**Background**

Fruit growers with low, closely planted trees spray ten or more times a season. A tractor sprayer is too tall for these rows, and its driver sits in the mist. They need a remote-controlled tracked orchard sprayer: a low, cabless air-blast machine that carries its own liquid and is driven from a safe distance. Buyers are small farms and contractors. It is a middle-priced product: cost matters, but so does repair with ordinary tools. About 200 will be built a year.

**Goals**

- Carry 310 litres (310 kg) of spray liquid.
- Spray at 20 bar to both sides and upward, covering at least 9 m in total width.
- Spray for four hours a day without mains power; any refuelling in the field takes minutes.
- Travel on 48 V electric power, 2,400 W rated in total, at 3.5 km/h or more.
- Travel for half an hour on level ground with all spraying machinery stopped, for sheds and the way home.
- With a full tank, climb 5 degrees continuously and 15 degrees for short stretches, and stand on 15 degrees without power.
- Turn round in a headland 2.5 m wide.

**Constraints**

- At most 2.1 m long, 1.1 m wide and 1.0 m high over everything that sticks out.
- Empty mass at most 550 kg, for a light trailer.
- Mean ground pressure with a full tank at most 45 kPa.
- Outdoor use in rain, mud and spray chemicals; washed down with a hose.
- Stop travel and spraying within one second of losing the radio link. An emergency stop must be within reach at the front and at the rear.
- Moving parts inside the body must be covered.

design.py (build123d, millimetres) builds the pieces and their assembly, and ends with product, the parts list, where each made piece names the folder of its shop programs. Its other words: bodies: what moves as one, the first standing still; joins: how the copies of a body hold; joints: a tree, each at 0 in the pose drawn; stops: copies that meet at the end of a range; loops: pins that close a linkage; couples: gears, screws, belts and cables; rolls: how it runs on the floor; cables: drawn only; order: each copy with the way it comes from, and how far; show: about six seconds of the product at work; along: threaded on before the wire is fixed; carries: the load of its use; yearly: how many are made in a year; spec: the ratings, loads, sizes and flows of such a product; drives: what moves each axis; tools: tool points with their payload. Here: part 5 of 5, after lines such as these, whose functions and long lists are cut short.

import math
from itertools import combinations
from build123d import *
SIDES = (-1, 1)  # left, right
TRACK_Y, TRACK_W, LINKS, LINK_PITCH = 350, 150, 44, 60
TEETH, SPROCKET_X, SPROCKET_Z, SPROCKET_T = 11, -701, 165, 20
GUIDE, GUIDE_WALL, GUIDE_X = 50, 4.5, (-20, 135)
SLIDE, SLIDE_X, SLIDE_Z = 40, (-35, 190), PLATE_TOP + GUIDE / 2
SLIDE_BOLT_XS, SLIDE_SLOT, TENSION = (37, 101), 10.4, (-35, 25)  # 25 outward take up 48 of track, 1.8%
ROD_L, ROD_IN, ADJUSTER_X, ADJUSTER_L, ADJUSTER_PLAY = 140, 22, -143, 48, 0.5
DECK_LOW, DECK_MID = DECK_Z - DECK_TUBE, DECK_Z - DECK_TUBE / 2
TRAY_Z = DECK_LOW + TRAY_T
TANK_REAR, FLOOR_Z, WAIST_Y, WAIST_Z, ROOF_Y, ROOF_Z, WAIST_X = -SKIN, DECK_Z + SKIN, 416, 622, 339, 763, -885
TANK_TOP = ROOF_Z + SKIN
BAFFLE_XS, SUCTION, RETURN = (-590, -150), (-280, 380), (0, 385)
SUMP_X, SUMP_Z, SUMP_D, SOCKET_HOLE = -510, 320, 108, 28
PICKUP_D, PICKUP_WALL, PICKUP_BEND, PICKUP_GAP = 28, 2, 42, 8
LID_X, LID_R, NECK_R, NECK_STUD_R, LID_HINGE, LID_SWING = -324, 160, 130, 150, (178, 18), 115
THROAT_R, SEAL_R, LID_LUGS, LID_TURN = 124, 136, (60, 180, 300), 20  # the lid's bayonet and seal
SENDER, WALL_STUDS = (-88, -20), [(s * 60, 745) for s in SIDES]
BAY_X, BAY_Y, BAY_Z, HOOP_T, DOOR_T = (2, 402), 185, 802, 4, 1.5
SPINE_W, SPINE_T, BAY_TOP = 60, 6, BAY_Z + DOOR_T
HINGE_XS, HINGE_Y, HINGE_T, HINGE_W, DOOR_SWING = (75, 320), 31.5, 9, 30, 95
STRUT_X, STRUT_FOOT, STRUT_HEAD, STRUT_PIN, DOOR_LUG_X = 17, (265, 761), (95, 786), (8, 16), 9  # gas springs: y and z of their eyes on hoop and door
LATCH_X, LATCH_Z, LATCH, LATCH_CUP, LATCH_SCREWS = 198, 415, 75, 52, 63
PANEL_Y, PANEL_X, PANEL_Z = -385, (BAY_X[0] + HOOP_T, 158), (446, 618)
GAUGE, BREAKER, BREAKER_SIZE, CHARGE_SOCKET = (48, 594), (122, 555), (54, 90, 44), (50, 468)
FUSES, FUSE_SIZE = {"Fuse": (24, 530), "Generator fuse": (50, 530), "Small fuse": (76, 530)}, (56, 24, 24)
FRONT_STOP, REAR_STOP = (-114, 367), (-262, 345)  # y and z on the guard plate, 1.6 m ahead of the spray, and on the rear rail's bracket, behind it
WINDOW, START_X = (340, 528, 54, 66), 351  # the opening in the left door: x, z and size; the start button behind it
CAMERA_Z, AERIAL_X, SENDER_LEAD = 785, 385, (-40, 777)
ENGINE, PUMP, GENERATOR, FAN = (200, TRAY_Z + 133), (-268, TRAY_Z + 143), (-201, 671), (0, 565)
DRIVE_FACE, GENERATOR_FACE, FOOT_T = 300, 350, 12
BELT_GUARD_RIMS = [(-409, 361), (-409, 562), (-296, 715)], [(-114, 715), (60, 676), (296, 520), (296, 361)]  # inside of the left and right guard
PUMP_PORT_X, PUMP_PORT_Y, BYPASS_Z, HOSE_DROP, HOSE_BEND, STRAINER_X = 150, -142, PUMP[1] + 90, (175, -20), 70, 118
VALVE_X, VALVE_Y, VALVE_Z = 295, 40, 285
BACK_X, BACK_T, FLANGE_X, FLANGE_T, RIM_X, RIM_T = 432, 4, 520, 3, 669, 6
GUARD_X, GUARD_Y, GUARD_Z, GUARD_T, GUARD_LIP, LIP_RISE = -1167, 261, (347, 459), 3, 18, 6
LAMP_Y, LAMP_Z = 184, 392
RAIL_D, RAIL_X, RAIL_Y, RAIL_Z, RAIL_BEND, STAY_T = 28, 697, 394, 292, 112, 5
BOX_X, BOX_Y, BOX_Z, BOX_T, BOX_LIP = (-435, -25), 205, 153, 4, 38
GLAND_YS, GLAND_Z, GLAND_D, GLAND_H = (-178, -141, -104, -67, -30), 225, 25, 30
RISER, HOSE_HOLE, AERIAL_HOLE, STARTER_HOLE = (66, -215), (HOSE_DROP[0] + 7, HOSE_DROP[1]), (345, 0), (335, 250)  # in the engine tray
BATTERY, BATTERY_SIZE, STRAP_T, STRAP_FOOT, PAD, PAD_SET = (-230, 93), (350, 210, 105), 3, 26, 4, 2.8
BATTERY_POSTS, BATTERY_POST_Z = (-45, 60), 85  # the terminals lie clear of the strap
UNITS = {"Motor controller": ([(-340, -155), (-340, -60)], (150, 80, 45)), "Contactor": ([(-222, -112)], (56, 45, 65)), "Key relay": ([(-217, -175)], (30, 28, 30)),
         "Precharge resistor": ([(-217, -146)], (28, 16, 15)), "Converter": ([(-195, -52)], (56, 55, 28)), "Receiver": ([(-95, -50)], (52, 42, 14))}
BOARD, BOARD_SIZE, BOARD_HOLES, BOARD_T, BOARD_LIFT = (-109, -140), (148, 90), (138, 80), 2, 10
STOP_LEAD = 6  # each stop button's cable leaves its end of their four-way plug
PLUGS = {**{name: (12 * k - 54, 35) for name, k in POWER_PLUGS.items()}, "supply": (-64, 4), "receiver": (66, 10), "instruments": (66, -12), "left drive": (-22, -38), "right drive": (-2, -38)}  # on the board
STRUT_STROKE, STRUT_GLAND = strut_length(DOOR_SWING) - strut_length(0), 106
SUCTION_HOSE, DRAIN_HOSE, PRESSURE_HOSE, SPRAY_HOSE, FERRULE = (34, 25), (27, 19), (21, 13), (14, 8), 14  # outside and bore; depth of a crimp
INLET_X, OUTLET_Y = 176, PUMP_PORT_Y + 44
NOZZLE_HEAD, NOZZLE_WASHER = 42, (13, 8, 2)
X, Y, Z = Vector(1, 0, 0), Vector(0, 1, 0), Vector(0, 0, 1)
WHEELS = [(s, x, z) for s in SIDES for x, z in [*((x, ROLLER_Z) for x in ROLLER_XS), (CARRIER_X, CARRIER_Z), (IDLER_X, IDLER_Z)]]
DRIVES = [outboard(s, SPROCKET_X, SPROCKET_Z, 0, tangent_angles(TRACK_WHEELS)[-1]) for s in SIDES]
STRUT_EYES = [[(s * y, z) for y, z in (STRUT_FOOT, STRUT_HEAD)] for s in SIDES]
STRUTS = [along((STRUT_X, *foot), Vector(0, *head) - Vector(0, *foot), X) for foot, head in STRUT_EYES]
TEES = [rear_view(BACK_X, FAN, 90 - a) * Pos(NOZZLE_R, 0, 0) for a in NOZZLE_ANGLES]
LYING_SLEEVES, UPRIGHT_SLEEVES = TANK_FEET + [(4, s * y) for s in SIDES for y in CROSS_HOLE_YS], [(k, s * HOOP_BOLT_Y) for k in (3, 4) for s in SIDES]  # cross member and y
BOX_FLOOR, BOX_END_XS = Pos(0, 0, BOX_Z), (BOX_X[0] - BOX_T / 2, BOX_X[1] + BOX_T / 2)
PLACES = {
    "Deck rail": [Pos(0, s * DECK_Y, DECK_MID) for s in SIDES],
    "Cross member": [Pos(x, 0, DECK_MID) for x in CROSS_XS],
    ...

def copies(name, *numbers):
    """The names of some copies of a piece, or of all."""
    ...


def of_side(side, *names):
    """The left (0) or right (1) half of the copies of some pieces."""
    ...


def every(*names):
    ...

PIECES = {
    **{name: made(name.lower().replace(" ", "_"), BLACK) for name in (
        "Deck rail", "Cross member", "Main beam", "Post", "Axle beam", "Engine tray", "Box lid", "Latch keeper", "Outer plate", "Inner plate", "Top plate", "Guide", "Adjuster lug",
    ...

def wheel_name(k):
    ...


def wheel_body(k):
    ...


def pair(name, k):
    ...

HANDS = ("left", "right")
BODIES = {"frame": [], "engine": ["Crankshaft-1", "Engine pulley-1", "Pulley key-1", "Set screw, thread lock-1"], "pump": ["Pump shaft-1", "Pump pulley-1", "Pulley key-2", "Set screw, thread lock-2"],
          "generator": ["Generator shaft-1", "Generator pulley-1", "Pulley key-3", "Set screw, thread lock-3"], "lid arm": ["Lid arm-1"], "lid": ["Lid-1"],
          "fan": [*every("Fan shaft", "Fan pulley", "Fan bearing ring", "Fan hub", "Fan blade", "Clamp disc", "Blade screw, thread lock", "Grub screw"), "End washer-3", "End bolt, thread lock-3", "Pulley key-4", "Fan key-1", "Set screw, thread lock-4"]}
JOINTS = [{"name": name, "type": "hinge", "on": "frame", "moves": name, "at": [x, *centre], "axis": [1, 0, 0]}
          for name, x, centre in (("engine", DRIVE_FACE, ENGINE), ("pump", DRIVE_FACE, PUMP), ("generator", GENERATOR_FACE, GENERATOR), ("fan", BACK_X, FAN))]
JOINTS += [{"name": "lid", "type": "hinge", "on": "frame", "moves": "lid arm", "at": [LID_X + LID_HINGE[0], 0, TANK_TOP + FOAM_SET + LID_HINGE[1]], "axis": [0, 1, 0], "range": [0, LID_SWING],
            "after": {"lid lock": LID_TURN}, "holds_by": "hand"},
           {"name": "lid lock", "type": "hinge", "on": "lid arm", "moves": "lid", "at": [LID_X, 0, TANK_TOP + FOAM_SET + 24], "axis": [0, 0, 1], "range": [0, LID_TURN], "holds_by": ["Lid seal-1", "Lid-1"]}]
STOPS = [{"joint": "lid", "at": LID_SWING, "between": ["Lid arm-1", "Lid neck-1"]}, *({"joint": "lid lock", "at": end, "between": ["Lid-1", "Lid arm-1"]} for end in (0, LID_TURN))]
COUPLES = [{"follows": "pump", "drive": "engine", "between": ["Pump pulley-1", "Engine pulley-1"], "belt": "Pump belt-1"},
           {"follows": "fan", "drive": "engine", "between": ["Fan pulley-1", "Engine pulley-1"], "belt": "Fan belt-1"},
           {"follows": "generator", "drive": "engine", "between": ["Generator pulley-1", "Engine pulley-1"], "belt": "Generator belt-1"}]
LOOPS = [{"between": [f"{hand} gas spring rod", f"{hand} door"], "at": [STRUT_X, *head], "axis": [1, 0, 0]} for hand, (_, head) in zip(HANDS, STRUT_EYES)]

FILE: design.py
for i, (s, hand) in enumerate(zip(SIDES, HANDS)):
    n, y, idler = i + 1, s * TRACK_Y, 8 * i + 7
    BODIES[f"{hand} sprocket"] = [*of_side(i, "Sprocket", "Sprocket hub", "Sprocket bolt, thread lock", "Drive shaft", "Drive key", "Gearmotor output", "Hub bearing inner ring", "Shaft nut, thread lock"), f"End washer-{n}", f"End bolt, thread lock-{n}"]
    BODIES[f"{hand} tensioner"] = [*of_side(i, "Slide", "Fork back", "Fork leg", "Fork rib", "Adjuster rod", "Rod nut"), f"Axle-{idler + 1}", *pair("Wheel bearing inner ring", idler), *pair("Spacer", idler), *pair("Axle nut", idler)]
    BODIES[f"{hand} adjuster"] = of_side(i, "Adjuster nut")
    BODIES[f"{hand} door"] = [f"{hand.title()} door-1", *of_side(i, "Hinge strap", "Strap screw, thread lock", "Latch cup", "Latch screw, thread lock", "Door lug"), f"Strut screw, thread lock-{2 * n}"]
    BODIES[f"{hand} gas spring"], BODIES[f"{hand} gas spring rod"] = of_side(i, "Gas spring"), of_side(i, "Gas spring rod")
    BODIES[f"{hand} latch"] = of_side(i, "Latch handle", "Latch cam", "Cam washer", "Cam screw, thread lock")
    JOINTS += [
        {"name": f"{hand} sprocket", "type": "hinge", "on": "frame", "moves": f"{hand} sprocket", "at": [SPROCKET_X, y, SPROCKET_Z], "axis": [0, -1, 0]},
        {"name": f"{hand} tensioner", "type": "slide", "on": "frame", "moves": f"{hand} tensioner", "at": [sum(GUIDE_X) / 2, y, SLIDE_Z], "axis": [1, 0, 0], "range": list(TENSION)},  # its two bolts are slackened first
        {"name": f"{hand} adjuster", "type": "hinge", "on": "frame", "moves": f"{hand} adjuster", "at": [ADJUSTER_X, y, SLIDE_Z], "axis": [-1, 0, 0], "range": [180 * t for t in TENSION]},
        {"name": f"{hand} door", "type": "hinge", "on": "frame", "moves": f"{hand} door", "at": [LATCH_X, s * HINGE_Y, BAY_TOP + HINGE_T], "axis": [s, 0, 0], "range": [0, DOOR_SWING],
         "after": {f"{hand} latch": 90}, "holds_by": [f"Gas spring-{n}", f"Gas spring rod-{n}"]},
        {"name": f"{hand} gas spring", "type": "hinge", "on": "frame", "moves": f"{hand} gas spring", "at": [STRUT_X, *STRUT_EYES[i][0]], "axis": [-s, 0, 0]},
        {"name": f"{hand} gas spring rod", "type": "slide", "on": f"{hand} gas spring", "moves": f"{hand} gas spring rod", "at": list((STRUTS[i] * Pos(0, 0, STRUT_GLAND)).position),
         "axis": list(Plane(STRUTS[i]).z_dir), "range": [STRUT_STROKE - 80, STRUT_STROKE]},
        {"name": f"{hand} latch", "type": "hinge", "on": f"{hand} door", "moves": f"{hand} latch", "at": [LATCH_X, s * WAIST_Y, LATCH_Z], "axis": [0, s, 0], "range": [0, 90],
         "holds_by": [f"Latch handle-{n}", f"Latch cup-{n}"]}]  # by the latch's own spring washer, which isn't drawn
    STOPS += [{"joint": f"{hand} door", "at": DOOR_SWING, "between": [f"Gas spring rod-{n}", f"Gas spring-{n}"]},
              *({"joint": f"{hand} latch", "at": end, "between": [f"Latch cam-{n}", f"Latch cup-{n}"]} for end in (0, 90)),
              *({"joint": f"{hand} tensioner", "at": end, "between": [f"Slide-{n}", f"Slide bolt-{2 * n - k}"]} for k, end in enumerate(TENSION))]
    COUPLES.append({"follows": f"{hand} tensioner", "drive": f"{hand} adjuster", "ratio": 2 / 360, "between": [f"Adjuster rod-{n}", f"Adjuster nut-{n}"]})
for k, (s, x, z) in enumerate(WHEELS):
    hand = HANDS[k // 8]
    BODIES[wheel_body(k)] = [wheel_name(k), *pair("Wheel bearing outer ring", k)]
    JOINTS.append({"name": wheel_body(k), "type": "hinge", "on": f"{hand} tensioner" if k % 8 == 7 else "frame", "moves": wheel_body(k), "at": [x, s * TRACK_Y, z], "axis": [0, -1, 0]})
    COUPLES.append({"follows": wheel_body(k), "drive": f"{hand} sprocket", "between": [wheel_name(k), f"Sprocket-{k // 8 + 1}"], "belt": f"Track-{k // 8 + 1}"})


def joined(how, firsts, seconds):
    """Each of the first copies with each of the second."""
    return [[a, b, how] for a in firsts for b in seconds]


def weld(first, *others):
    return joined("weld", every(first), every(*others))


# Steel is MIG welded, the side plates on dummy axles; the tank and thin sheet are TIG welded, the studs by capacitor discharge.
JOINS = [
    *weld("Cross member", "Deck rail", "Main beam"), *weld("Main beam", "Engine tray", "Box lid", "Drain plate"), ["Draw lug-1", "Deck rail-2", "weld"], *joined("weld", ["Engine tray-1"], copies("Cross member", 4, 5) + copies("Deck rail")),
    *weld("Box lid", "Weld nut"), *weld("Roof stud", "Tank roof"), *weld("Wall stud", "Tank wall"),

    *([sleeve, f"Cross member-{k + 1}", "weld"] for sleeve, (k, _) in zip(copies("Deck sleeve"), LYING_SLEEVES + UPRIGHT_SLEEVES)),
    *([sleeve, f"Main beam-{k // 2 + 1}", "weld"] for k, sleeve in enumerate(copies("Beam sleeve"))),
    *([f"Post-{k + 1}", other, "weld"] for k in range(4) for other in (f"Main beam-{k % 2 + 1}", f"Axle beam-{k // 2 + 1}")), *weld("Axle beam", "Inner plate"),
    *(j for i in (0, 1) for first, others in (("Top plate", ("Inner plate", "Outer plate", "Guide", "Adjuster lug")), ("Fork back", ("Slide", "Fork leg")), ("Deck rail", ("Latch keeper",)))
      for j in joined("weld", of_side(i, first), of_side(i, *others))),
    *([leg, rib, "weld"] for leg, rib in zip(copies("Fork leg"), copies("Fork rib"))),
    *weld("Tank floor", "Tank wall", "Tank roof", "Baffle", "Tank foot"), *weld("Tank wall", "Tank roof"), ["Sump floor-1", "Tank socket-3", "weld"], *joined("weld", ["Tank wall-1"], copies("Tank socket", 1, 2)),
    *(j for h in ("Left", "Right") for j in (*weld(f"{h} tank side", "Tank floor", "Tank wall", "Tank roof", "Baffle", f"{h} tank cheek", f"{h} tank shoulder"),
                                             *weld(f"{h} tank cheek", "Tank floor", "Tank roof", f"{h} tank shoulder"), *weld(f"{h} tank shoulder", "Tank roof"))),
    *weld("Sump", "Tank floor", "Sump floor"), *weld("Air duct", "Tank floor", "Tank wall", "Duct end"), *weld("Duct end", "Tank wall"), *joined("weld", ["Pick-up pipe-1"], ["Tank wall-1", "Baffle-2"]),
    *weld("Front hoop", "Spine", "Panel", "Generator bridge"), *weld("Rear hoop", "Spine", "Generator bridge", "Guard lug", "Fan standoff"),
    ["Door lug-1", "Left door-1", "weld"], ["Door lug-2", "Right door-1", "weld"], *weld("Draw plate", "Draw nut"),
    *weld("Back plate", "Vane", "Outlet blank", "Cone", "Fan collar", "Generator collar"), ["Back plate-1", "Bearing pad-1", "weld"], ["Cone-1", "Bearing pad-2", "weld"],
    *weld("Drum", "Drum lug"),
    *weld("Outlet flange", "Vane", "Outlet blank", "Drum", "Fan foot"), *weld("Rim", "Drum", "Fan foot"),
    *weld("Guard plate", "Left wing", "Right wing", "Guard arm"), *weld("Bumper", "Bumper tab"), *weld("Rear rail", "Rail plate", "Stay", "Rail arm", "Stop bracket"), *weld("Electrics tray", "Tray end"),
    *(j for k in range(len(WHEELS)) for j in joined("press", [wheel_name(k)], pair("Wheel bearing outer ring", k))),
    *([f"Drive shaft-{n}", f"Hub bearing inner ring-{n}", "press"] for n in (1, 2)),
    *joined("press", ["Bumper-1"], copies("Tube plug")), ["Battery pad-1", "Battery strap-1", "glue"], ["Battery pad-2", "Starter strap-1", "glue"], ["Box gasket-1", "Box lid-1", "glue"],
    ["Lid pin-1", "Lid neck-1", "press"], ["Lid seal-1", "Lid neck-1", "rests"], ["Filling basket-1", "Lid neck-1", "rests"],
    *joined("snap", every("Large grommet", "Small grommet"), ["Engine tray-1"]), ["Hoop grommet-1", "Front hoop-1", "snap"],
    *([f"Link hose-{k + 1}", f"Tee-{k + k // 5 + e}", "crimp"] for k in range(10) for e in (1, 2)), ["End plug-1", "Tee-1", "crimp"], ["End plug-2", "Tee-7", "crimp"],
    # these hoses are crimped to tails with swivel nuts, by which they come off; the tails are drawn as part of the units
    *(j for hose, ends in (("Suction hose", ("Strainer-1", "Pump-1")), ("Pressure hose", ("Pump-1", "Section valves-1")), ("Return hose", ("Pump-1", "Agitator-1")),
                           ("Left feed hose", ("Section valves-1", "Tee-6")), ("Right feed hose", ("Section valves-1", "Tee-12")),
                           ("Drain hose", ("Drain elbow-1", "Drain tap-1"))) for j in joined("crimp", every(hose), ends)),
]


def put(names, way=None, travel=60):
    names = every(names) if isinstance(names, str) and names in PLACES else [names] if isinstance(names, str) else names
    return [{"put": names, **({"from": [round(v, 6) for v in way], "travel": travel} if way else {})}]


def axial(names, travel=40, sign=1):
    """Copies that go in along their own z, as screws and nuts do: one step for each direction."""
    steps = {}
    for copy in every(names) if isinstance(names, str) else names:
        name, _, n = copy.rpartition("-")
        steps.setdefault(tuple(round(sign * v, 6) + 0 for v in Plane(PLACES[name][int(n) - 1]).z_dir), []).append(copy)
    return [step for way, group in steps.items() for step in put(group, Vector(way), travel)]


def by_path(names, *moves):
    """Copies that need several straight moves, listed from their place outward."""
    return [{"put": names, "path": [[round(v, 6) + 0 for v in move] for move in moves]}]


def from_the_side(name, *moves):
    """Each copy makes the moves, and then leaves to its own side of the machine."""
    return [step for copy, at in zip(copies(name), PLACES[name]) for step in by_path([copy], *moves, Y * math.copysign(220, at.position.Y))]


def group(name, steps, way, travel):
    return [{"group": name, "steps": steps}, *put(f"@{name}", way, travel)]


def laid_in(how, *names):
    return [{"put": [copy], "in_place": how} for copy in every(*names)]


def wheel_steps(k, way, travel):
    steps = put(wheel_name(k)) + put(f"Axle-{k + 1}", Y, 170)
    for n, e in zip((2 * k + 1, 2 * k + 2), SIDES):
        steps += put([f"Wheel bearing outer ring-{n}", f"Wheel bearing inner ring-{n}"], Y * e, 70) + put(f"Spacer-{n}", Y * e, 60)
    return group(wheel_body(k), steps, way, travel) + axial(pair("Axle nut", k), 36)


def track_steps(i):
    n, out, hand, one = i + 1, Y * SIDES[i], HANDS[i], lambda *names: of_side(i, *names)
    key_way = Plane(DRIVES[i]).x_dir
    return [
        *(step for k in range(8 * i, 8 * i + 6) for step in wheel_steps(k, -Z, 120)), *wheel_steps(8 * i + 6, Z, 40),
        *put(one("Adjuster nut"), Z, 45),
        *group(f"{hand} fork", put(one("Fork back")) + put(one("Slide"), -X) + [step for name in ("Fork leg", "Fork rib") for copy, e in zip(one(name), SIDES) for step in put(copy, Y * e)]
               + put(one("Adjuster rod"), -X, 30) + put(one("Rod nut"), -X, 130), X, 290),
        *axial(one("Slide bolt"), 142), *axial(one("Slide nut"), 45), *wheel_steps(8 * i + 7, X, 130),
        *put(one("Gearmotor", "Gearmotor output"), -out, 20), *axial(one("Gearmotor screw, thread lock"), 100),
        *group(f"{hand} sprocket", put(one("Sprocket hub")) + put(one("Sprocket"), -out, 80) + axial(one("Sprocket bolt, thread lock")), Vector(-1, 0, -1), 200),
        *group(f"{hand} shaft", put(one("Drive shaft")) + put(one("Drive key"), key_way, 20), out, 230),
        *group(f"{hand} hub", put(one("Hub housing")) + put(one("Hub bearing outer ring", "Hub bearing inner ring"), -out, 30), out, 50),
        *axial(one("Hub bolt, thread lock")), *axial(one("Shaft nut, thread lock")), *axial([f"End washer-{n}"]), *axial([f"End bolt, thread lock-{n}"])]


def door_steps(i):
    one, out = lambda *names: of_side(i, *names), Y * SIDES[i]
    steps = put(f"{HANDS[i].title()} door") + put(one("Door lug"), -Z, 20) + put(one("Hinge base", "Hinge strap"), Z, 20) + axial(one("Strap screw, thread lock"), 15) + put(one("Latch cup", "Latch handle"), out, 40)
    steps += axial(one("Latch screw, thread lock"), 15) + put(one("Latch cam"), -out, 15) + axial(one("Cam washer"), 10) + axial(one("Cam screw, thread lock"), 15)
    foot, head = pair("Strut screw, thread lock", i)
    return [*put(one("Gas spring", "Gas spring rod"), Z), *axial([foot], 25), {"group": f"{HANDS[i]} door", "steps": steps}, *by_path([f"@{HANDS[i]} door"], Z * 16, out * 5, Z * 470),
            *(by_path([head], X * 30, (0, 243, -51), (0, 52, -175), Y * 100) if i else by_path([head], X * 30, Z * -25, Y * 190, Z * 100))]  # the left screw comes in under the spine, the last by the right door's opening


def pulley_steps(n, pulley):
    return put(f"Pulley key-{n}", Z, 15) + put(pulley, X if n < 4 else -X, 75) + put(f"Set screw, thread lock-{n}", Z, 50 if n == 1 else 15)


def nozzle_steps(i):
    """Half a ring is crimped up on the bench, pushed through the back plate and held by its nuts."""
    steps = put(f"Tee-{6 * i + 1}") + axial([f"End plug-{i + 1}"], 30)
    for k in range(5):
        hose = f"Link hose-{5 * i + k + 1}"
        steps += axial([hose], 30) + put(f"Tee-{6 * i + k + 2}", Plane(PLACES["Link hose"][5 * i + k]).z_dir, 30)
    fittings = [step for n in range(6 * i, 6 * i + 6) for name in ("Tee nut", "Nozzle washer", "Nozzle") for step in by_path([f"{name}-{n + 1}"], X * 20, Plane(TEES[n]).x_dir * 100)]
    return group(f"{HANDS[i]} nozzle ring", steps, -X, 40) + fittings


ORDER = [
    # the chassis is welded in a jig and coated
    *put("Main beam"), *put("Box lid", -Z), *axial("Weld nut"), *put("Post", -Z), *put("Axle beam", -Z), *put("Cross member", Z),
    *axial("Deck sleeve"), *axial("Beam sleeve", 50), *put("Engine tray", Z),
    *(step for i, s in enumerate(SIDES) for step in (
        *put(of_side(i, "Inner plate"), Y * s), *put(of_side(i, "Top plate"), Y * s), *put(of_side(i, "Guide", "Adjuster lug"), Z), *put(of_side(i, "Outer plate"), Y * s), *put(of_side(i, "Deck rail"), Y * s))),
    *put(every("Latch keeper", "Draw lug"), Z), *put("Drain plate", -X),
    *track_steps(0), *track_steps(1),
    *put("Box gasket", -Z, 170), *axial(every("Large grommet", "Small grommet"), 15),
    {"group": "starter strap", "steps": put("Starter strap") + put("Battery pad-2", Z, 120)},
    *(step for name in ("Starter battery-1", "@starter strap") for step in by_path([name], Z * -55, Y * -100, X * 15, Z * -250)), *axial(copies("Unit screw, nylon patch")[-2:], 300),
    *group("electrics", [*put("Electrics tray"), *put("Tray end-1", -X), *put("Tray end-2", X), *axial(every("Gland", "Breather"), 15), *axial("Gland nut", 15), *put(every("Battery", *UNITS, "Board post"), Z, 130),
                         *group("strap", put("Battery strap") + put("Battery pad-1", -Z, 120), Z, 130), *axial(copies("Unit screw, nylon patch")[:-2]),
                         *put("Control board", Z, 130), *axial("Board screw, nylon patch")], -Z, 180), *axial("Tray screw, thread lock", 20),
    *put("Section valves", -Z, 110), *axial("Valve screw, thread lock"),
    *group("tank", [*put("Tank floor"), *put("Tank foot", -Z), *put("Sump", -Z), *put("Sump floor", -Z), *put("Tank socket-3", -Z), *put("Tank wall", X), *put(copies("Tank socket", 1, 2), X),
                    *put("Air duct", Z), *put("Duct end", Z), *put("Pick-up pipe", Z), *put("Baffle", Z),
                    *(step for h, s in zip(("Left", "Right"), SIDES) for step in (*put(f"{h} tank side", Y * s), *put(f"{h} tank cheek", Y * s), *put(f"{h} tank shoulder", Vector(-1, s, 1)))),
                    *put("Tank roof", Vector(-1, 0, 1)), *axial(every("Roof stud", "Wall stud")),
                    *axial("Drain elbow"), *axial("Agitator", 140), *axial("Ball valve"), *put("Strainer", X, 30)], Z, 100),  # pipe threads are sealed with PTFE tape that isn't drawn
    *put(copies("Shim", 1, 2, 3, 4), -Z, 30), *axial(copies("Shim", 5, 6), 25), *from_the_side("Tank bolt", X * -55, Z * -58), *from_the_side("Tank nut", X * 20, Z * -58),
    *axial("Drain tap"), *axial("Tap nut"), *laid_in("threaded", "Drain hose"),
    *by_path(every("Engine", "Crankshaft"), Z * 3, X * 24, Z * 450), *by_path(every("Nut bar"), Y * -200, Z * 450), *axial("Engine washer", 10), *axial(every("Bar bolt, thread lock", "Engine bolt"), 42),
    {"group": "draw plate", "steps": put("Draw plate") + axial("Draw nut", 15)}, *by_path(["@draw plate"], Z * 21, Y * 15, X * 280), *axial("Engine nut", 16), *axial("Draw bolt", 75),
    *put("Belt wall", Z, 450), *axial(copies("Belt guard screw, thread lock", 1, 2)), *pulley_steps(1, "Engine pulley"),
    *group("pump", put(every("Pump", "Pump shaft")) + pulley_steps(2, "Pump pulley"), Z, 450), *axial("Pump bolt", 37), *axial("Pump nut", 16),
    *laid_in("threaded", "Suction hose", "Pressure hose", "Return hose"), *laid_in("wound", "Pump belt"),
    {"group": "bay frame", "steps": [
        *put("Front hoop"), *put("Panel", X), *put("Generator bridge", X), *put("Spine", Z), *put("Rear hoop", -Z), *put("Guard lug", -X), *put("Fan standoff", X),
        *put("Camera", -X), *axial("Camera screw, thread lock"), *axial("Aerial"), *axial("Hoop grommet", 15),
        *axial(every("Battery gauge", "Breaker", "Charging socket", *FUSES), 70), *axial("Panel screw, nylon patch"), *axial(copies("Button nut", 4), 45),
        *group("generator", put(every("Generator", "Generator shaft")) + pulley_steps(3, "Generator pulley"), -Z, 60), *axial(copies("Large washer", 3, 4, 5, 6)), *axial("Generator bolt, thread lock")]},
    *by_path(["@bay frame"], X * 19, Z * 110, Y * 20, Z * 370), *from_the_side("Hoop bolt", Z * 55), *axial("Hoop nut", 20),
    *by_path(copies("Large washer", 1, 2), X * 16, Z * 170), *by_path(copies("Wall nut"), X * 16, Z * 170),
    *group("fan", [*put("Back plate"), *put(every("Fan collar", "Generator collar"), -X), *put("Bearing pad-1", X), *put("Cone", X), *put("Bearing pad-2", X), *put("Vane", X), *put("Outlet blank", X), *put("Outlet flange", X),
                   *put("Drum", X), *put("Drum lug", X), *put("Rim", X), *put("Fan foot-1", -Y), *put("Fan foot-2", Y), *nozzle_steps(0), *nozzle_steps(1),
                   *axial(["Fan bearing-1", "Fan bearing ring-1"]), *axial(["Fan bearing-2", "Fan bearing ring-2"], 150), *axial("Fan bearing bolt, thread lock"), *put("Fan shaft", X, 350),
                   *(step for screw in copies("Grub screw") for step in axial([screw], 12)),
                   *pulley_steps(4, "Fan pulley"), *put("Fan key", Z, 15)], X, 120), *axial("Fan mounting bolt, thread lock", 280),
    *put("Drum guard", X, 150), *axial("Drum guard screw, thread lock", 150),
    *group("impeller", put("Fan hub") + put("Fan blade", X) + put("Clamp disc", X) + axial("Blade screw, thread lock"), X, 130),
    *axial(["End washer-3"]), *axial(["End bolt, thread lock-3"]), *put("Wire guard", X), *axial("Wire guard screw, thread lock"),
    *laid_in("wound", "Fan belt", "Generator belt"), *laid_in("threaded", "Left feed hose", "Right feed hose"),  # the generator's belt hangs on the fan pulley's boss while the fan's goes on
    {"group": "rear rail", "steps": put("Rear rail") + put(every("Rail plate", "Stay", "Stop bracket"), -X) + put("Rail arm", -Z) + axial(["Emergency stop button-2"], 70) + axial(["Button nut-2"], 45)}, *by_path(["@rear rail"], X * 10, Z * -200),
    *axial("Rail bolt", 330), *from_the_side("Rail nut", X * -16, Z * 30), *axial("Stay screw, thread lock"),
    *group("left belt guard", put("Left belt guard") + axial("Start button", 70) + axial(["Button nut-3"], 45), -Y, 230), *put("Right belt guard", Y, 630),
    *axial(copies("Belt guard screw, thread lock")[2:]),
    *door_steps(0), *door_steps(1), *axial("Hinge screw, thread lock"),
    *put(every("Neck gasket", "Sender gasket"), Z), *put("Lid neck", Z), *put("Level sender", Z, 400), *axial("Roof nut, thread lock"), *put("Filling basket", Z, 200), *put("Lid seal", Z),
    {**put("Lid", Z)[0], "turn": {"at": [LID_X, 0, TANK_TOP], "axis": [0, 0, 1], "angle": LID_TURN}}, *put("Lid arm", Z), *axial("Lid pin", 80),
    *group("guard", put("Guard plate") + put("Guard arm", X) + put("Left wing", -Y) + put("Right wing", Y) + axial("Lamp") + axial("Lamp nut", 20)
           + axial(["Emergency stop button-1"], 70) + axial(["Button nut-1"], 45), -X, 120), *axial("Arm bolt", 65), *axial("Arm nut", 20),
    *group("bumper", put("Bumper") + put("Bumper tab", X) + axial("Tube plug", 20), -X, 120), *axial("Bumper bolt"), *axial("Bumper nut", 25),
    *laid_in("wound", "Track"),  # tracks and belts are endless: they are worked over their wheels with the idler or the slots slackened
]


def cable(d, colour, *points):
    """A cable on the frame that leaves and meets its ends along its first and last stretch."""
    p = [Vector(v) for v in points]
    legs = [b - a for a, b in zip(p, p[1:])]
    square = lambda leg: sum(abs(v) > 1e-6 for v in leg) == 1
    ways = [legs[0], *(a if square(a) and not square(b) else b if square(b) and not square(a) else a.normalized() + b.normalized() for a, b in zip(legs, legs[1:])), legs[-1]]
    return {"d": d, "finish": f"{colour} rubber", "through": [["frame", list(v), [round(c, 3) for c in way.normalized()]] for v, way in zip(points, ways)]}


def gland(end, k, aside=0, up=0):
    """The way out through a gland of the tray's front (0) or rear (1) wall."""
    return [(BOX_END_XS[end] + SIDES[end] * u, GLAND_YS[k] + aside, GLAND_Z + up) for u in (-14, GLAND_H + 4)]


def plug(name, z=188, aside=0):
    """The way up from a plug on the control board."""
    x, y = (centre + offset for centre, offset in zip(BOARD, PLUGS[name]))
    return [(x + aside, y, BOX_Z + BOARD_LIFT + BOARD_T), (x + aside, y, z)]


def riser(u, v):
    """The way up through the engine tray behind the tank."""
    return [(RISER[0] + u, RISER[1] + v, z) for z in (DECK_LOW - 8, PUMP[1] - 44)]


def through_tray(hole, aside=0, back=0):
    return [(hole[0] + back, hole[1] + aside, z) for z in (DECK_LOW - 8, TRAY_Z)]


def holder(name, up):
    """The way back from a stud of a fuse holder."""
    x, z = FUSES[name]
    return [(x, PANEL_Y + v, z + up) for v in (0, 45)]


def pole(aside, up):
    """The way back from a terminal of the breaker."""
    return [(BREAKER[0] + aside, PANEL_Y + BREAKER_SIZE[2] + v, BREAKER[1] + up) for v in (0, 6)]


def terminal(name, u, v, n=0):
    """The way up from the top of a unit in the tray."""
    (x, y), height = UNITS[name][0][n], UNITS[name][1][2]
    return [(x + u, y + v, BOX_Z + height + w) for w in (0, 5)]


def battery_post(k):
    """The way out from the battery's minus (0) or plus (1)."""
    return [(BATTERY[0] + BATTERY_POSTS[k], BATTERY[1] - BATTERY_SIZE[1] / 2 - v, BOX_Z + BATTERY_POST_Z) for v in (10, 15)]


# Rails and what they feed:
#   48 V, 40 Ah battery (200 A peak) -> 175 A fuse -> 160 A breaker, both on the panel -> 200 A contactor, 35 mm2 -> two controllers, 16 mm2, 29 A rated and 80 A peak each
#   controller -> gearmotor: one cable of 3 x 6 mm2 phases, five Hall wires and the brake's two; the controller switches the brake from its key line
#   56 V, 45 A from the generator's regulator, or 10 A from the charging socket -> 60 A fuse -> the breaker's second pole -> battery, 10 mm2;
#       the battery takes 50 A, and 56 V fill it to four fifths, so that it has room for the motors' braking current
#   breaker -> 10 A fuse -> battery gauge, key relay and converter
#   key relay -> both controllers' key lines (logic and brake, 1 A each), and by its second pole the resistor that charges them before the contactor closes
#   converter -> 12 V, 15 A -> control board, which switches the contactor coil (0.5 A), the key relay (0.1 A), two section valves (1.5 A each),
#       two lamps (1.5 A each) and the engine's run and start relays (0.2 A each), and feeds the level sender
#   5 V, 1 A from the board's regulator -> mixer, receiver and its camera; the mixer gives each controller its throttle and direction,
#   Both stop buttons lie in series in the 12 V of contactor, valves and all three relays: they drop and the engine stops. The key relay alone stops the drives and closes the brakes.
#   12 V, 9 Ah starter battery -> the engine's starter and its fused switch box, which the start button or the start relay works; the engine's coil charges it
# Thin cables carry both leads. All are tied to the frame, and part at sealed plugs outside the glands so that the tray can be lowered; ties and plugs aren't drawn
CONTROLLER, SWITCH_BOX_X = "Motor controller", DRIVE_FACE - 210
CABLES = [
    cable(11, "red", *battery_post(1), (-150, -120, 240), (-85, -176, 228), *gland(1, 0), (52, -208, 270), *riser(-12, -6), (32, -275, 500), *holder("Fuse", -14)[::-1]),  # battery to fuse
    cable(11, "red", *holder("Fuse", 14), (66, -294, 562), *pole(-14, 25)[::-1]),  # fuse to breaker
    cable(11, "red", *pole(-14, -25), (90, -250, 498), *riser(11, -8)[::-1], (60, -205, 255), (38, -162, 227), *gland(1, 1)[::-1], (-120, -122, 252), (-172, -110, 257), *terminal("Contactor", 14, 0)[::-1]),  # breaker to contactor
    cable(8, "red", *terminal("Contactor", -14, -10), (-264, -142, 254), (-294, -166, 222), *terminal(CONTROLLER, 46, -15)[::-1]),  # contactor to the left controller
    cable(8, "red", *terminal("Contactor", -14, 10), (-268, -86, 254), (-302, -75, 222), *terminal(CONTROLLER, 38, -15, 1)[::-1]),  # contactor to the right controller
    cable(8, "black", *battery_post(0), (-275, -105, 236), *terminal(CONTROLLER, 63, 15)[::-1]),  # battery minus to the left controller
    cable(8, "black", *battery_post(0), *terminal(CONTROLLER, 63, -5, 1)[::-1]),  # and to the right one
    cable(12, "black", *terminal(CONTROLLER, 25, 5), (-352, -130, 240), (-395, -106, 229), *gland(0, 2), (-560, -102, 220), (-720, -98, 183), (-760, -98, 183)),  # left gearmotor
    cable(12, "black", *terminal(CONTROLLER, 10, -5, 1), (-372, -66, 238), *gland(0, 3), (-560, -20, 208), (-720, 98, 183), (-760, 98, 183)),  # right gearmotor
    *(cable(5, "black", *plug(f"{hand} lamp", 196), *inside, (-700, s * 60, 290), (-900, s * 70, 298), (-975, s * 90, 338), (-1070, s * 150, 345), (-1150, s * LAMP_Y, LAMP_Z - 26), (GUARD_X - GUARD_T, s * LAMP_Y, LAMP_Z - 26))
      for hand, s, inside in (("left", -1, [(-215, -165, 240), (-370, -181, 224), *gland(0, 0, -3, -2), (-550, -181, 224), (-630, -115, 250)]),
                              ("right", 1, [(-215, -155, 250), (-370, -178, 231), *gland(0, 0, 0, 3.5), (-548, -178, 231), (-610, -90, 280), (-650, 0, 304)]))),  # lamps
    cable(6, "grey", *plug("stop buttons", 196, -STOP_LEAD), (-205, -160, 232), (-370, -174, 222), *gland(0, 0, 3, -2), (-545, -175, 222), (-625, -115, 242), (-700, -70, 290), (-900, -80, 298), (-990, -80, 340),
          (-1100, FRONT_STOP[0], FRONT_STOP[1] - 2), (GUARD_X + 45, *FRONT_STOP), (GUARD_X + 39, *FRONT_STOP)),  # front stop button
    cable(6, "grey", *plug("stop buttons", aside=STOP_LEAD), (-85, -74, 220), *gland(1, 3, -4), (34, -76, 238), (70, -80, 246), (320, -80, 246), (410, -200, 262), (520, -200, 262), (560, REAR_STOP[0], 268),
          (600, *REAR_STOP), (RAIL_X - RAIL_D / 2 - 42, *REAR_STOP)),  # rear stop button, under the fan
    cable(7, "red", (185, -211, GENERATOR[1]), (150, -211, GENERATOR[1]), (62, -275, 590), *holder("Generator fuse", 14)[::-1]),  # generator to its fuse
    cable(7, "red", *holder("Generator fuse", -14), (93, -300, 510), *pole(14, -25)[::-1]),  # and on to the breaker
    cable(7, "black", (185, -191, GENERATOR[1]), (150, -191, GENERATOR[1]), (84, -203, 590), *riser(10, 8)[::-1], (60, -194, 268), (38, -160, 248), (36, -126, 234), *gland(1, 2, -3)[::-1], (-190, -72, 245),
          (-252, -54, 240), *battery_post(0)[::-1]),  # generator to battery minus
    cable(5, "red", (CHARGE_SOCKET[0] - 3, PANEL_Y + 42, CHARGE_SOCKET[1]), (CHARGE_SOCKET[0] - 3, -335, CHARGE_SOCKET[1]), (42, -305, 503), *holder("Generator fuse", 9)[::-1]),  # charging socket to that fuse
    cable(5, "black", (CHARGE_SOCKET[0] + 3, PANEL_Y + 42, CHARGE_SOCKET[1]), (CHARGE_SOCKET[0] + 3, -335, CHARGE_SOCKET[1]), (100, -235, 570), (155, -191, 660), (185, -191, 660)),  # and to the generator's minus
    cable(4, "red", *pole(-14, -33), (92, -320, 519), *holder("Small fuse", -14)[::-1]),  # breaker to the small fuse
    cable(3, "red", *holder("Small fuse", 18), (70, -322, 571), (64, -342, GAUGE[1]), (64, PANEL_Y + 20, GAUGE[1])),  # to the gauge
    cable(3, "black", (32, PANEL_Y + 20, GAUGE[1]), (32, -350, GAUGE[1]), (70, -250, 655), (155, -191, 680), (185, -191, 680)),  # gauge to the generator's minus
    cable(5, "red", *holder("Small fuse", 12), (68, -250, 495), *riser(0, -15)[::-1], (46, -215, 250), (28, -170, 208), (28, -120, 214), *gland(1, 2, 4)[::-1], (-140, -72, 218),
          *terminal("Converter", 18, -8)[::-1]),  # to the converter
    cable(4, "red", *terminal("Converter", 8, -16), (-184, -110, 228), (-196, -160, 215), *terminal("Key relay", 9, 7)[::-1]),  # and on to the key relay
    *(cable(3, "red", *terminal("Key relay", -9, v), (-265, y, 216), *terminal(CONTROLLER, 55, -35, n)[::-1]) for n, v, y in ((0, -7, -186), (1, 0, -135))),  # key lines
    cable(3, "red", *terminal("Key relay", 0, 7), (-212, -157, 197), *terminal("Precharge resistor", 10, 0)[::-1]),  # key relay to resistor
    cable(3, "red", *terminal("Precharge resistor", -10, 0), (-228, -146, 222), (-231, -135, 234), *terminal("Contactor", -14, -16)[::-1]),  # resistor to the contactor's outlet
    cable(4, "black", *terminal("Converter", -20, 6), (-255, -44, 228), *battery_post(0)[::-1]),  # converter to battery minus
    cable(5, "red", *terminal("Converter", 22, -18), (-173, -102, 216), *plug("supply")[::-1]),  # 12 V to the board
    cable(4, "grey", *plug("contactor"), (-150, -114, 208), (-187, -116, 205), (-194, -116, 205)),  # contactor coil
    cable(4, "grey", *plug("key relay"), (-140, -140, 212), (-190, -178, 208), *terminal("Key relay", 9, -7)[::-1]),  # key relay's coil
    *(cable(4, "grey", *plug(f"{HANDS[k]} drive", 196), (-170, -194, 238 + 8 * k), (-280, -194, 238 + 8 * k), (-335, y, 232), *terminal(CONTROLLER, -5, -25, k)[::-1]) for k, y in enumerate((-184, -100))),  # throttle and direction
    *(cable(5, "grey", *plug(f"{hand} valve"), (-70 + 6 * s, -46, 220 + 3 * s), *gland(1, 4, -4, 3 * s), (150, 8 * s - 6, 235), (240, s * VALVE_Y, 240), (VALVE_X - 19, s * VALVE_Y, 240))
      for hand, s in zip(HANDS, SIDES)),  # section valves
    *(cable(4, "grey", *plug(name), (-58 + 3 * s, -50, 214 + 4 * s), *gland(1, 4, 2, 5 * s), (130, 50, 235 + 3 * s), (290, 100, 250 + 3 * s), (330 + 4 * s, 180, 256), *through_tray(STARTER_HOLE, 0, 8 * s),
            (335 + 8 * s, 266, 346), (335 + 8 * s, 300, 346), (312 + 4 * s, 326, 371), (248, 338, 435 + 3 * s), (130, 338, 520 + 3 * s), (SWITCH_BOX_X, 338, 520 + 3 * s)) for name, s in zip(("run relay", "start relay"), SIDES)),  # the engine's relays
    cable(3, "black", *terminal("Receiver", 20, 14), (-62, -27, 215), *gland(1, 4, 6), (150, 20, 205), (320, 5, 212), *through_tray(AERIAL_HOLE), (360, 30, 385), (395.5, 110, 470), (395.5, 110, 700),
          (AERIAL_X, 0, 770), (AERIAL_X, 0, BAY_TOP - 8)),  # receiver to aerial
    cable(4, "black", *terminal("Receiver", 10, -14), (-62, -96, 206), *plug("receiver")[::-1]),  # receiver to board
    cable(4, "black", *terminal("Receiver", 0, 0), (-70, -60, 222), *gland(1, 3, 3, 4), (44, -98, 210), (42, -168, 206), (56, -200, 262), *riser(-8, 14), (50, -180, 640), (44, -100, 700), (42, -50, 770),
          (20, 0, CAMERA_Z), (BAY_X[0], 0, CAMERA_Z)),  # receiver to camera
    cable(4, "black", *plug("instruments"), (-54, -90, 214), *gland(1, 3, 3, -4), (44, -98, 198), (42, -170, 194), (50, -206, 262), *riser(-13, 8), (44, -186, 640), (38, -106, 700), (36, -66, 762),
          (16, *SENDER_LEAD), (-20, *SENDER_LEAD), (-62, SENDER[1], TANK_TOP + 15), (SENDER[0] + 11, SENDER[1], TANK_TOP + 15)),  # level sender
    cable(8, "red", (290, 251, 278), (300, 251, 278), *through_tray(STARTER_HOLE, 4.5), (335, 282, 358), (335, 290, 358), (318, 318, 370), (294, 325, 391), (250, 325, 409), (200, 325, 409)),  # starter battery to starter
    cable(8, "black", (290, 185, 278), (296, 185, 278), (326, 207, 275), *through_tray(STARTER_HOLE, -4.5), (344, 276, 358), (344, 292, 358), (335, 326, 387), (305, 329, 427), (274, 330, 446),
          (258, 304, 454), (258, 298, 454)),  # and to the crankcase
    cable(4, "grey", (START_X, BELT_GUARD_RIMS[0][0][0] + 40.5, WINDOW[1]), (START_X, -362, WINDOW[1]), (384, -335, 470), (386, -280, 360.5), (386, 305, 360.5), (345, 348, 410), (130, 350, 535),
          (SWITCH_BOX_X, 350, 535)),  # start button to the engine
]

product = {
    "name": "Remote-controlled tracked orchard sprayer",
    "yearly": 200,
    "pieces": PIECES, "bodies": BODIES, "joins": JOINS, "joints": JOINTS, "stops": STOPS, "loops": LOOPS, "couples": COUPLES, "order": ORDER,
    # Of the engine's 8.1 kW the fan takes 2.5, the pump at 20 bar 2.35, the generator 1.3 on the level and 2.8 at most, and the belts 0.3
    # 1200 W at 3000 rpm through 30:1 at 85%; the controllers allow 2.8 times the rated current
    "drives": [*({"joint": f"{hand} sprocket", "by": [f"Gearmotor-{n}", f"Gearmotor output-{n}"], "rated": 97, "peak": 270, "speed": 600, "brake": True} for n, hand in zip((1, 2), HANDS)),
               {"joint": "engine", "by": ["Engine-1", "Crankshaft-1"], "rated": 21.5, "peak": 26, "speed": 21600}],
    "rolls": {"along": [-1, 0, 0], "wheels": []},  # it runs on its tracks, and no wheel touches the ground
    "tools": [{"on": "Tank floor-1", "at": [LID_X - 150, 0, FLOOR_Z], "payload_kg": 310}],
    "cables": CABLES,
    "carries": [{"on": ["Tank floor-1"], "newtons": 3050}],  # 310 litres
    "show": [{"move": {"roll": 2 * TEETH * LINK_PITCH, "left sprocket": 720, "right sprocket": 720, "engine": 2160}, "seconds": 3, "steady": True},
             {"move": {"left sprocket": 360, "right sprocket": 1080, "engine": 3600}, "seconds": 1.5, "steady": True},
             {"move": {"left latch": 90, "right latch": 90, "lid lock": LID_TURN}, "seconds": 0.4}, {"move": {"left door": DOOR_SWING, "right door": DOOR_SWING, "lid": 100}, "seconds": 1.2}],
    "spec": {"grams": 458000, "size": [1940, 915, 900], "volts": 48, "watts": 2400, "use": "vehicle, outdoor, wet",
             "flows": [{"of": "water", "bar": 0.1, "in": [SUMP_X, 0, SUMP_Z + PICKUP_GAP + 4], "out": [INLET_X + FERRULE + 10, PUMP_PORT_Y, SUCTION[1]], "bore": 20},
                       *({"of": "water", "bar": 20, "in": [HOSE_DROP[0], PUMP_PORT_Y + 15, PUMP[1]], "out": list((TEES[k] * Pos(20, 0, BACK_T + NOZZLE_HEAD)).position), "bore": 5} for k in (0, 6))]},
}
